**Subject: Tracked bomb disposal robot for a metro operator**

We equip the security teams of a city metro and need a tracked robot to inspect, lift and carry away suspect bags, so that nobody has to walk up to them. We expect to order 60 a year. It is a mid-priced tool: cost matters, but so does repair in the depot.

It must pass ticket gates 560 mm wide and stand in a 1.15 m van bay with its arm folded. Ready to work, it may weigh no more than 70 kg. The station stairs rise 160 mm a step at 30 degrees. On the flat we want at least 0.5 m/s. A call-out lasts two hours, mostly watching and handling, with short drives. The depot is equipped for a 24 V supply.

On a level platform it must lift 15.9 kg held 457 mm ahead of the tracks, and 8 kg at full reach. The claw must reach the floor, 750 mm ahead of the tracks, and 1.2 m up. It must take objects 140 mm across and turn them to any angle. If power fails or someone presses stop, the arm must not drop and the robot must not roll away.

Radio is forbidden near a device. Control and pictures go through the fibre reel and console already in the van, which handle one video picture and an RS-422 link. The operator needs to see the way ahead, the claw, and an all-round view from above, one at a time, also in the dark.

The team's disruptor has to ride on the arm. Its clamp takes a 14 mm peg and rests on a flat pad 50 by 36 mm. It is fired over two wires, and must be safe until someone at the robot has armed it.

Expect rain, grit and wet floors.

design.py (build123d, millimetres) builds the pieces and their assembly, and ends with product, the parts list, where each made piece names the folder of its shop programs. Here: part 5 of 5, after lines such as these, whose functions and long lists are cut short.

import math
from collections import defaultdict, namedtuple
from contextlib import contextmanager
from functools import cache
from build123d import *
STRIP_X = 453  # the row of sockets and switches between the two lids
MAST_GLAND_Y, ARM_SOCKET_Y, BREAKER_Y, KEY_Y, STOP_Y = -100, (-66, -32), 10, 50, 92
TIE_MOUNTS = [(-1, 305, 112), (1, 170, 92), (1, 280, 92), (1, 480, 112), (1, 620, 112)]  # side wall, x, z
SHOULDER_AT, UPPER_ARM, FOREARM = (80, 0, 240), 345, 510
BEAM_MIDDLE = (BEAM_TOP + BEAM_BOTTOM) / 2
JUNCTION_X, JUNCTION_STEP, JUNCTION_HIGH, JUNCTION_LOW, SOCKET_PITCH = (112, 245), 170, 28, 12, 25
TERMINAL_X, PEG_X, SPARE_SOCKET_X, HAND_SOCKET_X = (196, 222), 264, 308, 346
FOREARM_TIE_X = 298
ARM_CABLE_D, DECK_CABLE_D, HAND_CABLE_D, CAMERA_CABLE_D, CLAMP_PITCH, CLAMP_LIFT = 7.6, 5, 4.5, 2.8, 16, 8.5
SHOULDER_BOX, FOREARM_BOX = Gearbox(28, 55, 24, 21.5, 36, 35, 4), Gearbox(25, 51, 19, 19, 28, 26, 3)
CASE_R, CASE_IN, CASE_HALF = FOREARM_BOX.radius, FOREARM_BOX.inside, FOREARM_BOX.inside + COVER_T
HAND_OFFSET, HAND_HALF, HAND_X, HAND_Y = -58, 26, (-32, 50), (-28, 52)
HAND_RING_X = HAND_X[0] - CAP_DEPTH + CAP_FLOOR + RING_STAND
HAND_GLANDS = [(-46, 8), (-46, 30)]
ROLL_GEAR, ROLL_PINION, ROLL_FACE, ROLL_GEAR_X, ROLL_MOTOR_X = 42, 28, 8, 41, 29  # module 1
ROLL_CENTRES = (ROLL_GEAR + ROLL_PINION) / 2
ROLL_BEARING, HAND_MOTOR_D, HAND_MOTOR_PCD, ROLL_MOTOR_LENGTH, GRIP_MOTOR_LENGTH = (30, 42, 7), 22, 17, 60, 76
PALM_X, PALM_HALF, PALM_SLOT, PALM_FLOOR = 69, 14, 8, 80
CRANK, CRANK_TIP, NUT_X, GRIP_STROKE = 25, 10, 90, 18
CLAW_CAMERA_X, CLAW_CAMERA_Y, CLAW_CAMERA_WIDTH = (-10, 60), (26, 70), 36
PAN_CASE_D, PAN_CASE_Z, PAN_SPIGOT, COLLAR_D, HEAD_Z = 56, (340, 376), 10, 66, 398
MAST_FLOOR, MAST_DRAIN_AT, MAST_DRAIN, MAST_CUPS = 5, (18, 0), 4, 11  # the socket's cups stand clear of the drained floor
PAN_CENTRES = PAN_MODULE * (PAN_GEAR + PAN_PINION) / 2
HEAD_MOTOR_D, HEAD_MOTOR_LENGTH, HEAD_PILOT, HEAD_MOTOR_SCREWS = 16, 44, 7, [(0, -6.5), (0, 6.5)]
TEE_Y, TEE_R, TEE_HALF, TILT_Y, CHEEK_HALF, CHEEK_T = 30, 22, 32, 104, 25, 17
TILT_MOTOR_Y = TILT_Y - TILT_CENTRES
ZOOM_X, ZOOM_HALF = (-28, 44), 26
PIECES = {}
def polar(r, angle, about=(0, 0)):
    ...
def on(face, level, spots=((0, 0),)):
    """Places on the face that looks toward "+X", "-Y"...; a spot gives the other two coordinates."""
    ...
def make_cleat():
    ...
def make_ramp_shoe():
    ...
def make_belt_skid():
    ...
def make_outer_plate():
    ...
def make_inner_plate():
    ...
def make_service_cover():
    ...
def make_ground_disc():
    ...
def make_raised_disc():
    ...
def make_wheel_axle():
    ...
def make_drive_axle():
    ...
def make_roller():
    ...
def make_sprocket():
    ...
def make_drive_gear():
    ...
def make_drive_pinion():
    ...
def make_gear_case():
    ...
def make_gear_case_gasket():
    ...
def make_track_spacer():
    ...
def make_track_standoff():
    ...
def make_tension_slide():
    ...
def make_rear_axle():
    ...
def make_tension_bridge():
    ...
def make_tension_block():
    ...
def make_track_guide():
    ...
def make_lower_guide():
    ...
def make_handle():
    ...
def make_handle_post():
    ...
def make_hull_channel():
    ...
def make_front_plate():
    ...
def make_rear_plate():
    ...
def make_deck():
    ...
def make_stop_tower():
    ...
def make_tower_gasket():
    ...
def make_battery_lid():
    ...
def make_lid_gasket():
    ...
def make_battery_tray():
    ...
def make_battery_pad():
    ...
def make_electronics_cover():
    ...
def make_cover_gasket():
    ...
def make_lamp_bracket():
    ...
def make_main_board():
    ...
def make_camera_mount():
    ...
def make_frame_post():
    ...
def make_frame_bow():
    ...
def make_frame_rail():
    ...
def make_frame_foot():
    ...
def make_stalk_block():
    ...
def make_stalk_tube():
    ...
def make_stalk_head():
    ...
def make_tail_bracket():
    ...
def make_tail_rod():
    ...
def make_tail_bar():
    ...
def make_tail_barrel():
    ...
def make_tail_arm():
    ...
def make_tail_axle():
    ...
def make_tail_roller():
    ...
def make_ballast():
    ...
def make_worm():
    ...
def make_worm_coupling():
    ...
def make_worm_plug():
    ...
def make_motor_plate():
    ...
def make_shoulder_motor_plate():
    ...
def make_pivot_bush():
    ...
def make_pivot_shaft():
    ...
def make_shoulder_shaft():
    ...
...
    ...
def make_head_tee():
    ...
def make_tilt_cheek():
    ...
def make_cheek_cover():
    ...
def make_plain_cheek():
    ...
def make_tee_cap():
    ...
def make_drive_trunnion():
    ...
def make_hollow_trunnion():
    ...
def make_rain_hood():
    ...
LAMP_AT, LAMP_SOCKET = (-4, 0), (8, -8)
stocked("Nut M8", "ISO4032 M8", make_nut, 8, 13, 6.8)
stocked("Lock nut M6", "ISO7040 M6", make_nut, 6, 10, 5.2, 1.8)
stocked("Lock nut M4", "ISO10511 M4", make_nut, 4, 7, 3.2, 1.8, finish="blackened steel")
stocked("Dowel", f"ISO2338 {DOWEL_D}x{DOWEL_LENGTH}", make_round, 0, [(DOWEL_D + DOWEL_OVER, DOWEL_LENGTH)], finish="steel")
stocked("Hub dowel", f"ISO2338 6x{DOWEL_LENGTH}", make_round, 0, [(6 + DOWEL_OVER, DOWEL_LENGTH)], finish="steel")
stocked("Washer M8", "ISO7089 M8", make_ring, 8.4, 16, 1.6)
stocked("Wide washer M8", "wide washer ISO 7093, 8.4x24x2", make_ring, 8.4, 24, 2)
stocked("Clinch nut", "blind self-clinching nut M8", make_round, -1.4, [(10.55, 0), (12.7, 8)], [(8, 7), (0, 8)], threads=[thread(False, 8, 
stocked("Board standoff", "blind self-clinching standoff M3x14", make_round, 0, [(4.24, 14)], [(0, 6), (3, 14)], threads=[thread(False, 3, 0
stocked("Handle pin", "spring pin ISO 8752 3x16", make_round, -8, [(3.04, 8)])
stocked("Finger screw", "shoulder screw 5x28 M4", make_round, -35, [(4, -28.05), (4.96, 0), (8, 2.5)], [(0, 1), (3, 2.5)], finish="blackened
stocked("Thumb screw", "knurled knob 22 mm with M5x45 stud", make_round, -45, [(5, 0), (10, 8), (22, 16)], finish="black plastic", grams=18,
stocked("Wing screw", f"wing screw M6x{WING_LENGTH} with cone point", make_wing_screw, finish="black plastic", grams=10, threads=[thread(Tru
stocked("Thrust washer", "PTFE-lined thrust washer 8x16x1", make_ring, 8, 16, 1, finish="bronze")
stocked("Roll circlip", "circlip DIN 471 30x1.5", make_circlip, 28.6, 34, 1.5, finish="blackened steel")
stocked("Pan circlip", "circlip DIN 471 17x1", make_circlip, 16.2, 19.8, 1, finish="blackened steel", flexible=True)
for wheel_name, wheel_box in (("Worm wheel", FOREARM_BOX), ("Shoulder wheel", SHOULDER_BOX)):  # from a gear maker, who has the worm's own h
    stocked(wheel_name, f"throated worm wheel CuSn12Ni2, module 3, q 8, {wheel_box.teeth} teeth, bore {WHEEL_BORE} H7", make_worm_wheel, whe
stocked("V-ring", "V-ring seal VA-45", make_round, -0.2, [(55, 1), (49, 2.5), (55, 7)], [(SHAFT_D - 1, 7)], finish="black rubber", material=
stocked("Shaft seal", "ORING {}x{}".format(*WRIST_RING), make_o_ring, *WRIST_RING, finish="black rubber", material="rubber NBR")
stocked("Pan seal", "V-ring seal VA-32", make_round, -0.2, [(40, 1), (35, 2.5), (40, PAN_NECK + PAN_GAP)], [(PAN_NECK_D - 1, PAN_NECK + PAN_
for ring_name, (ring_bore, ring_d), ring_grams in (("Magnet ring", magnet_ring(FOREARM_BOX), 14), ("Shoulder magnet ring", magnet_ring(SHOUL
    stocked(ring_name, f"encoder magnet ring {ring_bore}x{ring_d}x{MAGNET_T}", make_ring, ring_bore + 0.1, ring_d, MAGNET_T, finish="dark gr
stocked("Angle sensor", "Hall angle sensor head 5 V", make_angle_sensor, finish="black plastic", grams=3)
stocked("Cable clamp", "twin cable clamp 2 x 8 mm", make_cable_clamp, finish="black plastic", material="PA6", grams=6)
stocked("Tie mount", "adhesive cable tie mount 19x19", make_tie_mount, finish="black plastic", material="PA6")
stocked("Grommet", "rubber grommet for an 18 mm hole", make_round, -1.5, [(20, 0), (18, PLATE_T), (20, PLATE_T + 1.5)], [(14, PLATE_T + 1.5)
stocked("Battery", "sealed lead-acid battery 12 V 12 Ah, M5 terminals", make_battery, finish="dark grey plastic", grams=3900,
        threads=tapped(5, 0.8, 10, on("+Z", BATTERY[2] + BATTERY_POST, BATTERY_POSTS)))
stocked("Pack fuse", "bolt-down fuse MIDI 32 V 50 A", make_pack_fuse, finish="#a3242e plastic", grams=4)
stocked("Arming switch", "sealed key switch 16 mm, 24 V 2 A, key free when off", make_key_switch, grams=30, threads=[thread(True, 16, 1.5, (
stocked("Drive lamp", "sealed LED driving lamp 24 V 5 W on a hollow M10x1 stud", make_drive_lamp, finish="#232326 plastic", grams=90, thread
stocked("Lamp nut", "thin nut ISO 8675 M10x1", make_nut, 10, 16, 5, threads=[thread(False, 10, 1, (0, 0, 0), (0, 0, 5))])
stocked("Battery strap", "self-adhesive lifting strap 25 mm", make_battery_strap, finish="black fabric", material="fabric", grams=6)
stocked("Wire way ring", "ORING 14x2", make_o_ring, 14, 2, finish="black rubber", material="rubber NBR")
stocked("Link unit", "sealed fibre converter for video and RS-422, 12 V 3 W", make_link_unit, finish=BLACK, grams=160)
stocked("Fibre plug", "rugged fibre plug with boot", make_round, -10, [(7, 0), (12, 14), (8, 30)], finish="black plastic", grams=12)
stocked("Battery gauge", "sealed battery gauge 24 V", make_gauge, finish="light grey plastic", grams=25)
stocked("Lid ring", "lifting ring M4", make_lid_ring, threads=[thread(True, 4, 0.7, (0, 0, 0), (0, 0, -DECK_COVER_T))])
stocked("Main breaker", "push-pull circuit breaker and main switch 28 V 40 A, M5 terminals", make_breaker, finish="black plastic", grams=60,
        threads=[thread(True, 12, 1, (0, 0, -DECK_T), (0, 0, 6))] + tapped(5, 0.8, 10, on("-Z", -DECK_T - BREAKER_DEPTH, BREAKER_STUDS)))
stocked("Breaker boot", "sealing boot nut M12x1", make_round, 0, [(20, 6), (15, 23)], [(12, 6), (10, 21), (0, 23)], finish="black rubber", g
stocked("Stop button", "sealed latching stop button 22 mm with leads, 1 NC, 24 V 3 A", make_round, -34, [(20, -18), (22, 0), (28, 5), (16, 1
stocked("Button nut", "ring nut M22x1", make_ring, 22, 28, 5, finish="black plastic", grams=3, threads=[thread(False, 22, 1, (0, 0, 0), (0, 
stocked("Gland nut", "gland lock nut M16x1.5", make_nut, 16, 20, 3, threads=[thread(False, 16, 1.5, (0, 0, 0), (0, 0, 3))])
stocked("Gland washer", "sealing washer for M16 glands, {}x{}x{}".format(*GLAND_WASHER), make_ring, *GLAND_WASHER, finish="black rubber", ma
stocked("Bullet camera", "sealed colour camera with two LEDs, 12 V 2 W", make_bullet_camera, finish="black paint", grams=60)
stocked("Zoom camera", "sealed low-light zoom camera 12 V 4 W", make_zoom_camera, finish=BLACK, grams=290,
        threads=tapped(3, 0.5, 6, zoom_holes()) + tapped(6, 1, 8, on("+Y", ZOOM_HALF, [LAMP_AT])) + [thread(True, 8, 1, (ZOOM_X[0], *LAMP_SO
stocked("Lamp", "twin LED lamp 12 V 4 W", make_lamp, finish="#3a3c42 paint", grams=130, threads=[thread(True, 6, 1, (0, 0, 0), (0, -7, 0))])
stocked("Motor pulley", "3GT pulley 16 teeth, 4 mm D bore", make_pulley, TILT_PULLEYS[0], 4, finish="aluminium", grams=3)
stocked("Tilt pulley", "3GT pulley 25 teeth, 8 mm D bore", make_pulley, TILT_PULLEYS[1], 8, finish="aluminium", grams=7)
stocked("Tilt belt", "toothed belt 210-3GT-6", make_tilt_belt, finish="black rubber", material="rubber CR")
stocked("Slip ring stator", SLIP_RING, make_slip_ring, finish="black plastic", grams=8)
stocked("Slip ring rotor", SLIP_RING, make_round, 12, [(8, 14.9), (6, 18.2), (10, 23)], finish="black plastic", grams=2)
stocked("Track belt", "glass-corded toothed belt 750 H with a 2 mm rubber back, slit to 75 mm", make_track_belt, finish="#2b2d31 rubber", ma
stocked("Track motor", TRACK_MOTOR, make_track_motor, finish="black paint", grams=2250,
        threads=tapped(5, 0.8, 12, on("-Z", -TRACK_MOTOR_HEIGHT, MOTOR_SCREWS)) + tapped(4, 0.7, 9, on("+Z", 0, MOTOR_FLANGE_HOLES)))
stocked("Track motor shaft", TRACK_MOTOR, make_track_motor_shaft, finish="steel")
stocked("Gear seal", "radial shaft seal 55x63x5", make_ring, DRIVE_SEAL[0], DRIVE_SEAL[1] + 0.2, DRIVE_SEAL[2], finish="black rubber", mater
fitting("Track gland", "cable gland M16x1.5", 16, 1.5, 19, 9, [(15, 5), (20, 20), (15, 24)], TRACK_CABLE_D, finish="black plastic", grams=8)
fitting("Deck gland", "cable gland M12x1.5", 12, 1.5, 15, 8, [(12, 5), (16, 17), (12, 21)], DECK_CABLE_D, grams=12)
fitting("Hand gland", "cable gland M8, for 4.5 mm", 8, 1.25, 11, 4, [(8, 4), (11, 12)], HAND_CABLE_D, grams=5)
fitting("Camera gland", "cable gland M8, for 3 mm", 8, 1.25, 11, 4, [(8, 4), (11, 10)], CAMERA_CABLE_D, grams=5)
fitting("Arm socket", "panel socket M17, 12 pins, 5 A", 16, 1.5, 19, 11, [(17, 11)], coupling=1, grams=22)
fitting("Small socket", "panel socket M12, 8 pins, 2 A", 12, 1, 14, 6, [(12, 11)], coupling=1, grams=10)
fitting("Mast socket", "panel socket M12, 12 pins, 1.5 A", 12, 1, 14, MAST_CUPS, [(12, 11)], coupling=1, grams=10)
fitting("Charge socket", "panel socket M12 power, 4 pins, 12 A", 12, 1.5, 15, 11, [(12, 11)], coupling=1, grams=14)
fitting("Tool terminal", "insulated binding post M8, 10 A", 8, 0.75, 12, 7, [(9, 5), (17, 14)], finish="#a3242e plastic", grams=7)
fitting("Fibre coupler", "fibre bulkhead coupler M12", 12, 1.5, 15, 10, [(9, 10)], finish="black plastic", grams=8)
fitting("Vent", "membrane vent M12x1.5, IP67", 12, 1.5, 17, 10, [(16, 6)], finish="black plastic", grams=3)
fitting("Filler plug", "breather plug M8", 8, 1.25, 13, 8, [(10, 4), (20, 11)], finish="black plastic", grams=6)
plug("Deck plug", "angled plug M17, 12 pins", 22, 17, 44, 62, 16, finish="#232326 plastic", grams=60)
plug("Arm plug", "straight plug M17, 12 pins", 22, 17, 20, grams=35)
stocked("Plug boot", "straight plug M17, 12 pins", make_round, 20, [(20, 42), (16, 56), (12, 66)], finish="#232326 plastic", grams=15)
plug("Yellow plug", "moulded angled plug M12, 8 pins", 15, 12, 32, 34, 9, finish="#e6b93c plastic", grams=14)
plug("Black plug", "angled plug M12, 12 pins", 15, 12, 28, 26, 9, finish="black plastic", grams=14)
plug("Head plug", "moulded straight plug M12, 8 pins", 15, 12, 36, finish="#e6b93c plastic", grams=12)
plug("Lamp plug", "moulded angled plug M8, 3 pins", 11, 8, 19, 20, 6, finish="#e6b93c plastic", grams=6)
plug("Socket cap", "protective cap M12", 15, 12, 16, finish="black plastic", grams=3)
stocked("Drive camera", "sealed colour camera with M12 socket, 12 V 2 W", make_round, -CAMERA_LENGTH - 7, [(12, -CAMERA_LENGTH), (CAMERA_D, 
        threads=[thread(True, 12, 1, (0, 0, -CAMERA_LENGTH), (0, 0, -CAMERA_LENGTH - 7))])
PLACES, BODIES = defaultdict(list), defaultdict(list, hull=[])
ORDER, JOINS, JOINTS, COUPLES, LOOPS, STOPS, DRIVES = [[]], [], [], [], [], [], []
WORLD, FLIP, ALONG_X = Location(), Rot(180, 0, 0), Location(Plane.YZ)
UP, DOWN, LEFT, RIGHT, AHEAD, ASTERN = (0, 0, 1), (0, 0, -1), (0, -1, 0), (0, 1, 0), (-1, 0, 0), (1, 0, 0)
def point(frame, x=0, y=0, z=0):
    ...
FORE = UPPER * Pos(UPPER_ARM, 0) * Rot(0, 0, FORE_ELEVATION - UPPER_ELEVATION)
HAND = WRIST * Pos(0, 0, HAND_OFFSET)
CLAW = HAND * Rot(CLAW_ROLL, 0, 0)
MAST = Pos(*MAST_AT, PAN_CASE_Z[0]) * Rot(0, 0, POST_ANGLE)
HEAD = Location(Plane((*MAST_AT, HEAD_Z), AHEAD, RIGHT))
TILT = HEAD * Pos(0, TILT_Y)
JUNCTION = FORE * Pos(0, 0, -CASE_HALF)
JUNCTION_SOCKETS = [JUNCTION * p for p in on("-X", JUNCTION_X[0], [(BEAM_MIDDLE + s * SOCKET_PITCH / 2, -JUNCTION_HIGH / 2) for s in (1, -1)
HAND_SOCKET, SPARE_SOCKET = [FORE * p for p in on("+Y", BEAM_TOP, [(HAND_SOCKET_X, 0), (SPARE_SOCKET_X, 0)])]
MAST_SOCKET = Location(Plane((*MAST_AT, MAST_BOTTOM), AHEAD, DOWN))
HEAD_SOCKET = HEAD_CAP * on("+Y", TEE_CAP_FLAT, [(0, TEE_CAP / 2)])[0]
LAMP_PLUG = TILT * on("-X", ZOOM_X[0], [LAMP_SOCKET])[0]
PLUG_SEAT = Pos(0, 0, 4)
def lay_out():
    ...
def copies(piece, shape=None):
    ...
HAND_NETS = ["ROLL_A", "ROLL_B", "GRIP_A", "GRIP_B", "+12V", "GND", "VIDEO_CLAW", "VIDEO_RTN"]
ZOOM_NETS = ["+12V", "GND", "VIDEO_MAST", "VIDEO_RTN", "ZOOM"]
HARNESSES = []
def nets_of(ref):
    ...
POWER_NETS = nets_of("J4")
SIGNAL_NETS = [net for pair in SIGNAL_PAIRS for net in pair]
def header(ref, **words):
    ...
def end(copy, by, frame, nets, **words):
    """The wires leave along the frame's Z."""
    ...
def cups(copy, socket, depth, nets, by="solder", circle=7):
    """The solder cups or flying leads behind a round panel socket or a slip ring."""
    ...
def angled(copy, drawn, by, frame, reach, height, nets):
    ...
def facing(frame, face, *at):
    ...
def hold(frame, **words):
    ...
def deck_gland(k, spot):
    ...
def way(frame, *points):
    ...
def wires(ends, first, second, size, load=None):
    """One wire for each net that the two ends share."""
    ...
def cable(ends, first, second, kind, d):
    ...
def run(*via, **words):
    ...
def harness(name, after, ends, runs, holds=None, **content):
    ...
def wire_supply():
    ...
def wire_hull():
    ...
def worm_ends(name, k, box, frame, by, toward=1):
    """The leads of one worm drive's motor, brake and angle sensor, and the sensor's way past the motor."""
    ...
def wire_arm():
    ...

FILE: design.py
def wire_forearm():
    def holds(y):
        return {"window": hold(FORE * Pos(208, y, -13), body="forearm"), "tip": hold(facing(FORE, "+X", 318, y, -8), body="forearm"),
                "tie": hold(facing(FORE, "+X", FOREARM_TIE_X, (y + 2 * BEAM_MIDDLE) / 3, 6.5 - CASE_IN), tie=f"Tie mount-{len(TIE_MOUNTS) + 1}")}
    elbow, elbow_sensor, elbow_corner = worm_ends("Elbow", 2, FOREARM_BOX, FORE, "solder")
    wrist, wrist_sensor, wrist_corner = worm_ends("Wrist", 3, FOREARM_BOX, FORE * Pos(FOREARM, 0), "solder", -1)
    hand = cups("Small socket-1", HAND_SOCKET, 6, HAND_NETS)
    ends = {"socket": cups("Arm socket-3", JUNCTION_SOCKETS[0], 11, POWER_NETS, "lead"), "elbow": elbow, "wrist": wrist, "hand": hand}
    harness("Forearm power", "Socket cap-1", ends,
            [run("socket", *way(FORE, (160, 55, -29), (192, 55, -25)), "window"), run("window", point(FORE, 205, 52, -3), "elbow"),
             run("window", *way(FORE, (220, 56, 2), (264, 54, -4)), "tie", "tip"), run("tip", point(FORE, 334, 60, -8), "hand"), run("tip", "wrist")],
            holds(54), wires=[w for to in list(ends)[1:] for w in wires(ends, "socket", to, "AWG22 PTFE" if to == "elbow" else "AWG24 PTFE")])
    ends = {"socket": cups("Arm socket-4", JUNCTION_SOCKETS[1], 11, SIGNAL_NETS, "lead"), "elbow": elbow_sensor, "wrist": wrist_sensor,
            "hand": hand, "spare": cups("Small socket-2", SPARE_SOCKET, 6, ["+12V", "GND"]),
            **{f"tool {k}": end(f"Tool terminal-{k}", "solder", JUNCTION * Pos(x, BEAM_MIDDLE, 7 - JUNCTION_LOW), [net]) for k, x, net in zip((1, 2), TERMINAL_X, ("TOOL", "TOOL_LOW"))}}
    harness("Forearm signal", "Socket cap-1", ends,
            [run("socket", *way(FORE, (160, 42, -29), (192, 42, -25)), "window"), run("elbow", *elbow_corner, point(FORE, 203, 39, 8), "window"),
             run("window", point(FORE, 212, 42, 0), "tools"), run("tools", *way(FORE, (232, 46, -4), (215, 48, -14), (200, 48, -16)), "tool 1"), run("tools", point(FORE, 236, 45, -6), point(FORE, 224, 48, -16), "tool 2"),
             run("tools", point(FORE, 264, 44, -4), "tie", "tip", cover="twisted"), run("tip", point(FORE, 332, 58, 6), "hand"), run("wrist", *wrist_corner, "tip"),
             run("tip", *way(FORE, (328, 44, 4), (314, 50, 8)), "spare")],
            {**holds(43), "tools": hold(facing(FORE, "+X", 224, 42, 4), body="forearm")}, wires=[w for to in list(ends)[1:] for w in wires(ends, "socket", to, "AWG26 PTFE")])


def wire_hand():
    glands = [HAND * where * Pos(0, 0, 7) for where in on("-Z", -HAND_HALF, HAND_GLANDS)]
    inline = HAND * Pos(HAND_GLANDS[1][0] - 3, HAND_GLANDS[1][1] + 3, 2)
    ring_pair = facing(HAND, "+Y", -43, 0, 18)
    lens = (CLAW_CAMERA_X[1] - 60, CLAW_CAMERA_AXIS[0], CLAW_CAMERA_AXIS[1] - HAND_HALF)
    ends = {"plug": angled("Small socket-1", "Yellow plug-2", "M12 8", HAND_SOCKET * PLUG_SEAT, 34, 24.5, HAND_NETS),
            "cores": {"on": "Hand cap-1", "by": "strip", "nets": HAND_NETS, **hold(HAND * Pos(*HAND_GLANDS[0], -19))},
            "roll": end("Roll motor-1", "solder", facing(HAND, "-X", ROLL_MOTOR_X - ROLL_MOTOR_LENGTH, ROLL_CENTRES, 0), HAND_NETS[:2], pitch=6),
            "ring": end("Hand cap-1", "PicoBlade 2", ring_pair, HAND_NETS[2:4], mates="Claw ring.plug", fitted_in_place=True, amps=2.5),  # its rating with two poles of AWG26
            "camera": end("Hand cap-1", "PicoBlade 4", inline, HAND_NETS[4:], mates="Claw camera.plug", fitted_in_place=True)}
    harness("Hand", "Camera gland-1", ends,
            [run("plug", *way(FORE, (410, 97, -20), (425, 70, -90), (445, 34, -122)), "gland", "cores"), run("cores", point(HAND, -45, 15, -12), "fork"),
             run("fork", "roll"), run("fork", *way(HAND, (-41, 26, -2), (-41, 19, 14)), "ring"), run("fork", *way(HAND, (-46, 28, -2), (-50, 20, 12), (-51, 27, 18)), "camera")],
            {"gland": hold(glands[0], by="Hand gland-1"), "fork": hold(facing(HAND, "+Y", -45, 21, -11), body="hand")},
            cables=cable(ends, "plug", "cores", "8x0.14 screened twisted-pair robot cable", HAND_CABLE_D), wires=[w for to in ("roll", "ring", "camera") for w in wires(ends, "cores", to, "AWG26 PTFE")])
    ends = {"plug": end("Hand cap-1", "PicoBlade 4", inline * FLIP, HAND_NETS[4:], mates="Hand.camera", fitted_in_place=True),
            "camera": end("Bullet camera-1", "mould", facing(HAND, "-X", *lens), HAND_NETS[4:])}
    harness("Claw camera", "Camera gland-1", ends, [run("plug", "gland", *way(HAND, (-44, 33, -56), (-30, 48, -52)), "camera")],
            {"gland": hold(glands[1], by="Camera gland-1")}, cables=cable(ends, "camera", "plug", "4x0.08 screened cable", CAMERA_CABLE_D))
    ends = {"ring": end("Slip ring stator-1", "lead", facing(HAND, "-X", HAND_RING_X, 0, 0) * Rot(0, 0, 90), HAND_NETS[2:4], pitch=2),
            "plug": end("Hand cap-1", "PicoBlade 2", ring_pair * FLIP, HAND_NETS[2:4], mates="Hand.ring", amps=2.5)}
    harness("Claw ring", "Camera gland-1", ends, [run("ring", *way(HAND, (-55, -6, 0), (-52, -17, 4), (-46, -17, 14)), "plug")], wires=wires(ends, "ring", "plug", "AWG26 PTFE"))
    ends = {"ring": end("Slip ring rotor-1", "solder", facing(CLAW, "+X", HAND_RING_X + 23, 0, 0), HAND_NETS[2:4], pitch=2),
            "motor": end("Grip motor-1", "lead", facing(CLAW, "-X", PALM_X - 8 - GRIP_MOTOR_LENGTH, 0, 0), HAND_NETS[2:4], pitch=6)}
    harness("Grip", "Slip ring rotor-1", ends, [run("ring", *way(CLAW, *[(HAND_RING_X + 27 + k, *polar(8, 90 * k)) for k in range(5)]), "motor")], wires=wires(ends, "ring", "motor", "AWG26 PTFE"))


def wire_mast():
    nets, fine = nets_of("J7"), "AWG28 silicone"
    ends = {"board": header("J7", fitted_in_place=True), "plug": angled("Mast socket-1", "Black plug-1", "M12 12", MAST_SOCKET * PLUG_SEAT, 26, 20.5, nets)}
    harness("Mast", "Cover gasket-1", ends, [run("plug", (486, -142, 214), (460, -110, 200), "gland", (430, -89, 106), "board")],
            {"gland": deck_gland(2, (STRIP_X, MAST_GLAND_Y))}, cables=cable(ends, "board", "plug", "10x0.14 screened twisted-pair cable", DECK_CABLE_D))
    ends = {"foot": cups("Mast socket-1", MAST_SOCKET, MAST_CUPS, nets), "ring": cups("Slip ring rotor-2", MAST * Pos(0, 0, PAN_RING_Z), 23, nets[2:], "lead", 4),
            "pan": end("Pan motor-1", "solder", facing(MAST, "-Z", -PAN_CENTRES, 0, -PAN_SPIGOT - 3 - HEAD_MOTOR_LENGTH), nets[:2], pitch=2)}
    harness("Pan", "@camera set", ends,
            [run("foot", *way(MAST, (8, 4, -87), (4, 15, -86), (-8, 10, -85), (-4, 1, -83)), "low"), run("low", "pan"), run("low", point(MAST, 0, 0, -12), "ring")],
            {"low": hold(MAST * Pos(0, 0, -77))}, wires=[w for to in ("pan", "ring") for w in wires(ends, "foot", to, fine)])
    ends = {"ring": cups("Slip ring stator-2", MAST * Pos(0, 0, PAN_RING_Z) * FLIP, 0, nets[2:], "lead", 4), "head": cups("Small socket-3", HEAD_SOCKET, 6, ZOOM_NETS),
            "tilt": end("Tilt motor-1", "solder", HEAD * Pos(0, TILT_MOTOR_Y, HEAD_MOTOR_LENGTH - TEE_HALF), nets[2:4], pitch=2)}
    harness("Head", "@camera set", ends,
            [run("ring", *way(HEAD, (0, 8, 0), (0, 16, 3)), "high"), run("high", point(HEAD, 0, 25, 22), "tilt"), run("high", *way(HEAD, (8, 24, 20), (6, 36, 28), (-5, 30, 35), (2, 24, 44), (0, 30, 48)), "head")],
            {"high": hold(HEAD * Pos(0, 18.5, 11), body="head")}, wires=[w for to in ("tilt", "head") for w in wires(ends, "ring", to, fine)])
    ends = {"plug": end("Small socket-3", "M12 8", HEAD_SOCKET * PLUG_SEAT * Pos(0, 0, 36), ZOOM_NETS, drawn="Head plug-1", after="Head plug-1"),
            "camera": end("Zoom camera-1", "solder", TILT * Pos(0, 0, ZOOM_HALF), ZOOM_NETS, pitch=1)}
    harness("Zoom camera", "Zoom camera-1", ends, [run("plug", *way(TILT, (-30, -2, 56), (-18, 3, 68), (-3, 1, 62)), "camera", cover="braid")], wires=wires(ends, "plug", "camera", fine))
    ends = {"plug": angled("Zoom camera-1", "Lamp plug-1", "M8 3", LAMP_PLUG, 20, 13.5, ZOOM_NETS[:2]), "lamp": end("Lamp-1", "mould", facing(TILT, "-X", LAMP_AT[0] - 22, ZOOM_HALF + 27, LAMP_SOCKET[1]), ZOOM_NETS[:2])}
    harness("Lamp", "Lamp plug-1", ends, [run("plug", point(TILT, -39, 48, LAMP_SOCKET[1]), "lamp")], cables=cable(ends, "plug", "lamp", "2x0.14 cable", 3))


def harnesses():
    for part in (wire_supply, wire_hull, wire_arm, wire_forearm, wire_hand, wire_mast):
        part()
    return HARNESSES


if __name__ == "__main__":
    lay_out()
    assembly = Compound(children=[
        *copies("Cleat", make_cleat()),  # Cleat
        *copies("Ramp shoe", make_ramp_shoe()),  # Ramp shoe
        *copies("Belt skid", make_belt_skid()),  # Belt skid
        *copies("Outer plate", make_outer_plate()),  # Outer plate
        *copies("Inner plate", make_inner_plate()),  # Inner plate
        *copies("Service cover", make_service_cover()),  # Service cover
        *copies("Ground disc", make_ground_disc()),  # Ground disc
        *copies("Raised disc", make_raised_disc()),  # Raised disc
        *copies("Wheel axle", make_wheel_axle()),  # Wheel axle
        *copies("Drive axle", make_drive_axle()),  # Drive axle
        *copies("Roller", make_roller()),  # Roller
        *copies("Sprocket", make_sprocket()),  # Sprocket
        *copies("Drive gear", make_drive_gear()),  # Drive gear
        *copies("Drive pinion", make_drive_pinion()),  # Drive pinion
        *copies("Gear case", make_gear_case()),  # Gear case
        *copies("Gear case gasket", make_gear_case_gasket()),  # Gear case gasket
        *copies("Track spacer", make_track_spacer()),  # Track spacer
        *copies("Track standoff", make_track_standoff()),  # Track standoff
        *copies("Tension slide", make_tension_slide()),  # Tension slide
        *copies("Rear axle", make_rear_axle()),  # Rear axle
        *copies("Tension bridge", make_tension_bridge()),  # Tension bridge
        *copies("Tension block", make_tension_block()),  # Tension block
        *copies("Track guide", make_track_guide()),  # Track guide
        *copies("Lower guide", make_lower_guide()),  # Lower guide
        *copies("Handle", make_handle()),  # Handle
        *copies("Handle post", make_handle_post()),  # Handle post
        *copies("Hull channel", make_hull_channel()),  # Hull channel
        *copies("Front plate", make_front_plate()),  # Front plate
        *copies("Rear plate", make_rear_plate()),  # Rear plate
        *copies("Deck", make_deck()),  # Deck
        *copies("Battery lid", make_battery_lid()),  # Battery lid
        *copies("Lid gasket", make_lid_gasket()),  # Lid gasket
        *copies("Battery tray", make_battery_tray()),  # Battery tray
        *copies("Battery pad", make_battery_pad()),  # Battery pad
        *copies("Electronics cover", make_electronics_cover()),  # Electronics cover
        *copies("Cover gasket", make_cover_gasket()),  # Cover gasket
        *copies("Stop tower", make_stop_tower()),  # Stop tower
        *copies("Tower gasket", make_tower_gasket()),  # Tower gasket
        *copies("Lamp bracket", make_lamp_bracket()),  # Lamp bracket
        *copies("Main board", make_main_board()),  # Main board
        *copies("Camera mount", make_camera_mount()),  # Camera mount
        *copies("Frame post", make_frame_post()),  # Frame post
        *copies("Frame bow", make_frame_bow()),  # Frame bow
        *copies("Frame rail", make_frame_rail()),  # Frame rail
        *copies("Frame foot", make_frame_foot()),  # Frame foot
        *copies("Stalk block", make_stalk_block()),  # Stalk block
        *copies("Stalk tube", make_stalk_tube()),  # Stalk tube
        *copies("Stalk head", make_stalk_head()),  # Stalk head
        *copies("Tail bracket", make_tail_bracket()),  # Tail bracket
        *copies("Tail rod", make_tail_rod()),  # Tail rod
        *copies("Tail bar", make_tail_bar()),  # Tail bar
        *copies("Tail barrel", make_tail_barrel()),  # Tail barrel
        *copies("Tail arm", make_tail_arm()),  # Tail arm
        *copies("Tail axle", make_tail_axle()),  # Tail axle
        *copies("Tail roller", make_tail_roller()),  # Tail roller
        *copies("Ballast", make_ballast()),  # Ballast
        *copies("Worm", make_worm()),  # Worm
        *copies("Worm coupling", make_worm_coupling()),  # Worm coupling
        *copies("Worm plug", make_worm_plug()),  # Worm plug
        *copies("Motor plate", make_motor_plate()),  # Motor plate
        *copies("Shoulder motor plate", make_shoulder_motor_plate()),  # Shoulder motor plate
        *copies("Pivot bush", make_pivot_bush()),  # Pivot bush
        *copies("Pivot shaft", make_pivot_shaft()),  # Pivot shaft
        *copies("Shoulder shaft", make_shoulder_shaft()),  # Shoulder shaft
        *copies("Wrist shaft", make_wrist_shaft()),  # Wrist shaft
        *copies("Shaft seal"),  # Shaft seal
        *copies("Shoulder case", make_shoulder_case()),  # Shoulder case
        *copies("Shoulder cover", make_shoulder_cover()),  # Shoulder cover
        *copies("Arm base", make_arm_base()),  # Arm base
        *copies("Arm bar", make_arm_bar()),  # Arm bar
        *copies("Cross piece", make_cross_piece()),  # Cross piece
        *copies("Cable bracket", make_cable_bracket()),  # Cable bracket
        *copies("Forearm", make_forearm()),  # Forearm
        *copies("Elbow cover", make_elbow_cover()),  # Elbow cover
        *copies("Beam cover", make_beam_cover()),  # Beam cover
        *copies("Wrist cover", make_wrist_cover()),  # Wrist cover
        *copies("Junction block", make_junction_block()),  # Junction block
        *copies("Tool plate", make_tool_plate()),  # Tool plate
        *copies("Tool peg", make_tool_peg()),  # Tool peg
        *copies("Wrist flange", make_wrist_flange()),  # Wrist flange
        *copies("Hand case", make_hand_case()),  # Hand case
        *copies("Hand nose", make_hand_nose()),  # Hand nose
        *copies("Hand cap", make_hand_cap()),  # Hand cap
        *copies("Roll spindle", make_roll_spindle()),  # Roll spindle
        *copies("Roll gear", make_roll_gear()),  # Roll gear
        *copies("Roll pinion", make_roll_pinion()),  # Roll pinion
        *copies("Grip screw", make_grip_screw()),  # Grip screw
        *copies("Grip nut", make_grip_nut()),  # Grip nut
        *copies("Palm", make_palm()),  # Palm
        *copies("Inner link", make_inner_link()),  # Inner link
        *copies("Outer link", make_outer_link()),  # Outer link
        *copies("Jaw", make_jaw()),  # Jaw
        *copies("Jaw pad", make_jaw_pad()),  # Jaw pad
        *copies("Jaw spacer", make_jaw_spacer()),  # Jaw spacer
        *copies("Claw camera case", make_claw_camera_case()),  # Claw camera case
        *copies("Mast tube", make_mast_tube()),  # Mast tube
        *copies("Pan case", make_pan_case()),  # Pan case
        *copies("Post clamp", make_post_clamp()),  # Post clamp
        *copies("Pan plate", make_pan_plate()),  # Pan plate
        *copies("Pan spindle", make_pan_spindle()),  # Pan spindle
        *copies("Pan skirt", make_pan_skirt()),  # Pan skirt
        *copies("Pan pinion", make_pan_pinion()),  # Pan pinion
        *copies("Head tee", make_head_tee()),  # Head tee
        *copies("Tilt cheek", make_tilt_cheek()),  # Tilt cheek
        *copies("Cheek cover", make_cheek_cover()),  # Cheek cover
        *copies("Plain cheek", make_plain_cheek()),  # Plain cheek
        *copies("Tee cap", make_tee_cap()),  # Tee cap
        *copies("Drive trunnion", make_drive_trunnion()),  # Drive trunnion
        *copies("Hollow trunnion", make_hollow_trunnion()),  # Hollow trunnion
        *copies("Rain hood", make_rain_hood()),  # Rain hood
        *copies("Nut M8"),  # Nut M8
        *copies("Lock nut M6"),  # Lock nut M6
        *copies("Lock nut M4"),  # Lock nut M4
        *copies("Dowel"),  # Dowel
        *copies("Hub dowel"),  # Hub dowel
        *copies("Washer M8"),  # Washer M8
        *copies("Wide washer M8"),  # Wide washer M8
        *copies("Clinch nut"),  # Clinch nut
        *copies("Board standoff"),  # Board standoff
        *copies("Handle pin"),  # Handle pin
        *copies("Finger screw"),  # Finger screw
        *copies("Thumb screw"),  # Thumb screw
        *copies("Wing screw"),  # Wing screw
        *copies("Thrust washer"),  # Thrust washer
        *copies("Roll circlip"),  # Roll circlip
        *copies("Pan circlip"),  # Pan circlip
        *copies("Worm wheel"),  # Worm wheel
        *copies("Shoulder wheel"),  # Shoulder wheel
        *copies("V-ring"),  # V-ring
        *copies("Pan seal"),  # Pan seal
        *copies("Magnet ring"),  # Magnet ring
        *copies("Shoulder magnet ring"),  # Shoulder magnet ring
        *copies("Angle sensor"),  # Angle sensor
        *copies("Cable clamp"),  # Cable clamp
        *copies("Tie mount"),  # Tie mount
        *copies("Grommet"),  # Grommet
        *copies("Battery"),  # Battery
        *copies("Pack fuse"),  # Pack fuse
        *copies("Arming switch"),  # Arming switch
        *copies("Drive lamp"),  # Drive lamp
        *copies("Lamp nut"),  # Lamp nut
        *copies("Battery strap"),  # Battery strap
        *copies("Wire way ring"),  # Wire way ring
        *copies("Link unit"),  # Link unit
        *copies("Fibre plug"),  # Fibre plug
        *copies("Battery gauge"),  # Battery gauge
        *copies("Lid ring"),  # Lid ring
        *copies("Main breaker"),  # Main breaker
        *copies("Breaker boot"),  # Breaker boot
        *copies("Stop button"),  # Stop button
        *copies("Button nut"),  # Button nut
        *copies("Gland nut"),  # Gland nut
        *copies("Gland washer"),  # Gland washer
        *copies("Bullet camera"),  # Bullet camera
        *copies("Zoom camera"),  # Zoom camera
        *copies("Lamp"),  # Lamp
        *copies("Motor pulley"),  # Motor pulley
        *copies("Tilt pulley"),  # Tilt pulley
        *copies("Tilt belt"),  # Tilt belt
        *copies("Slip ring stator"),  # Slip ring stator
        *copies("Slip ring rotor"),  # Slip ring rotor
        *copies("Track belt"),  # Track belt
        *copies("Track motor"),  # Track motor
        *copies("Track motor shaft"),  # Track motor shaft
        *copies("Gear seal"),  # Gear seal
        *copies("Track gland"),  # Track gland
        *copies("Deck gland"),  # Deck gland
        *copies("Hand gland"),  # Hand gland
        *copies("Camera gland"),  # Camera gland
        *copies("Arm socket"),  # Arm socket
        *copies("Small socket"),  # Small socket
        *copies("Mast socket"),  # Mast socket
        *copies("Charge socket"),  # Charge socket
        *copies("Tool terminal"),  # Tool terminal
        *copies("Fibre coupler"),  # Fibre coupler
        *copies("Vent"),  # Vent
        *copies("Filler plug"),  # Filler plug
        *copies("Deck plug"),  # Deck plug
        *copies("Arm plug"),  # Arm plug
        *copies("Plug boot"),  # Plug boot
        *copies("Yellow plug"),  # Yellow plug
        *copies("Black plug"),  # Black plug
        *copies("Head plug"),  # Head plug
        *copies("Lamp plug"),  # Lamp plug
        *copies("Socket cap"),  # Socket cap
        *copies("Drive camera"),  # Drive camera
        *copies("Button screw M4x8"),  # Button screw M4x8
        *copies("Button screw M5x8"),  # Button screw M5x8
        *copies("Cap screw M3x8"),  # Cap screw M3x8
        *copies("Worm bearing outer ring"),  # Worm bearing outer ring
        *copies("Worm bearing inner ring"),  # Worm bearing inner ring
        *copies("Key 8x7x36"),  # Key 8x7x36
        *copies("Shoulder motor"),  # Shoulder motor
        *copies("Shoulder motor shaft"),  # Shoulder motor shaft
        *copies("Cap screw M4x12"),  # Cap screw M4x12
        *copies("Sunk screw M3x10"),  # Sunk screw M3x10
        *copies("Sunk screw M6x16"),  # Sunk screw M6x16
        *copies("Cap screw M8x16"),  # Cap screw M8x16
        *copies("Key 8x7x28"),  # Key 8x7x28
        *copies("Elbow motor"),  # Elbow motor
        *copies("Elbow motor shaft"),  # Elbow motor shaft
        *copies("Cap screw M3x12"),  # Cap screw M3x12
        *copies("Wrist motor"),  # Wrist motor
        *copies("Wrist motor shaft"),  # Wrist motor shaft
        *copies("Button screw M6x16"),  # Button screw M6x16
        *copies("Cap screw M3x30"),  # Cap screw M3x30
        *copies("Cap screw M3x16"),  # Cap screw M3x16
        *copies("Button screw M4x10"),  # Button screw M4x10
        *copies("Cap screw M5x20"),  # Cap screw M5x20
        *copies("Button screw M6x25"),  # Button screw M6x25
        *copies("Sunk screw M4x12"),  # Sunk screw M4x12
        *copies("Button screw M4x25"),  # Button screw M4x25
        *copies("Button screw M4x20"),  # Button screw M4x20
        *copies("Roll bearing outer ring"),  # Roll bearing outer ring
        *copies("Roll bearing inner ring"),  # Roll bearing inner ring
        *copies("Roll motor"),  # Roll motor
        *copies("Roll motor shaft"),  # Roll motor shaft
        *copies("Pinion bearing outer ring"),  # Pinion bearing outer ring
        *copies("Pinion bearing inner ring"),  # Pinion bearing inner ring
        *copies("Cap screw M2x8"),  # Cap screw M2x8
        *copies("Set screw M3x4"),  # Set screw M3x4
        *copies("Grip motor"),  # Grip motor
        *copies("Grip motor shaft"),  # Grip motor shaft
        *copies("Cap screw M2x10"),  # Cap screw M2x10
        *copies("Key 3x3x8"),  # Key 3x3x8
        *copies("Button screw M3x10"),  # Button screw M3x10
        *copies("Cap screw M3x25"),  # Cap screw M3x25
        *copies("Button screw M4x35"),  # Button screw M4x35
        *copies("Cap screw M4x35"),  # Cap screw M4x35
        *copies("Set screw M4x5"),  # Set screw M4x5
        *copies("Cap screw M4x50"),  # Cap screw M4x50
        *copies("Button screw M5x12"),  # Button screw M5x12
        *copies("Key 12x8x56"),  # Key 12x8x56
        *copies("Wheel bearing outer ring"),  # Wheel bearing outer ring
        *copies("Wheel bearing inner ring"),  # Wheel bearing inner ring
        *copies("Sunk screw M4x10"),  # Sunk screw M4x10
        *copies("Spring pin 4x24"),  # Spring pin 4x24
        *copies("Sunk screw M4x16"),  # Sunk screw M4x16
        *copies("Hex bolt M8x60"),  # Hex bolt M8x60
        *copies("Button screw M5x16"),  # Button screw M5x16
        *copies("Button screw M5x20"),  # Button screw M5x20
        *copies("Button screw M4x6"),  # Button screw M4x6
        *copies("Hex bolt M6x16"),  # Hex bolt M6x16
        *copies("Hex bolt M8x100"),  # Hex bolt M8x100
        *copies("Cap screw M5x16"),  # Cap screw M5x16
        *copies("Set screw M4x4"),  # Set screw M4x4
        *copies("Spring pin 4x18"),  # Spring pin 4x18
        *copies("Cap screw M6x30"),  # Cap screw M6x30
        *copies("Pan bearing outer ring"),  # Pan bearing outer ring
        *copies("Pan bearing inner ring"),  # Pan bearing inner ring
        *copies("Cap screw M4x20"),  # Cap screw M4x20
        *copies("Pan motor"),  # Pan motor
        *copies("Pan motor shaft"),  # Pan motor shaft
        *copies("Tilt bearing outer ring"),  # Tilt bearing outer ring
        *copies("Tilt bearing inner ring"),  # Tilt bearing inner ring
        *copies("Tilt motor"),  # Tilt motor
        *copies("Tilt motor shaft"),  # Tilt motor shaft
        *copies("Sunk screw M3x8"),  # Sunk screw M3x8
        *copies("Spring pin 3x8"),  # Spring pin 3x8
        *copies("Button screw M3x6"),  # Button screw M3x6
        *copies("Button screw M3x8"),  # Button screw M3x8
        *copies("Cap screw M4x16"),  # Cap screw M4x16
        *copies("Set screw M5x6"),  # Set screw M5x6
        *copies("Set screw M5x10"),  # Set screw M5x10
        *copies("Cap screw M6x25"),  # Cap screw M6x25
        *copies("Cap screw M6x40"),  # Cap screw M6x40
        *copies("Button screw M8x16"),  # Button screw M8x16
    ])

    product = {
        "name": "Tracked bomb disposal robot",
        "yearly": 60,
        "pieces": PIECES,
        "bodies": BODIES,
        "joins": JOINS,
        "joints": JOINTS,
        "couples": COUPLES,
        "loops": LOOPS,
        "stops": STOPS,
        "drives": DRIVES,
        "rolls": {"along": AHEAD, "wheels": [["left wheel 1", "Roller-1"], ["right wheel 1", "Roller-5"]], "driven_by": "left wheel 1"},
        # At full reach it tips at 13.1 kg on level ground and at 10.7 kg facing down 10 degrees; 457 mm ahead of the tracks, at 22.7 kg.
        "tools": [{"on": "Jaw-1", "at": point(CLAW, JAW_AT[0] + 60), "payload_kg": 8}],
        "harnesses": harnesses(),
        "order": ORDER[0],
        "show": [
            {"move": {"left track": 540, "right track": 540, "shoulder": 20, "elbow": -25, "wrist": -10, "claw roll": 50, "grip": GRIP_STROKE, "pan": 35, "tilt": -10}, "seconds": 1.6},
            {"move": {"shoulder": 0, "elbow": -33, "wrist": -41, "pan": 0, "tilt": -30}, "seconds": 1.2},
            {"move": {"grip": 2}, "seconds": 0.7},
            {"move": {"shoulder": 85, "elbow": -85, "wrist": 10, "claw roll": 180, "tilt": 25}, "seconds": 1.6},
            {"move": {"left track": 0, "right track": 0, "pan": -150, "tilt": 0}, "seconds": 1.5},
        ],
        "spec": {"grams": 65000, "volts": 24, "run_hours": 2, "loads": [{"on": "Palm-1", "newtons": 156, "way": DOWN}]},  # 15.9 kg close in
    }
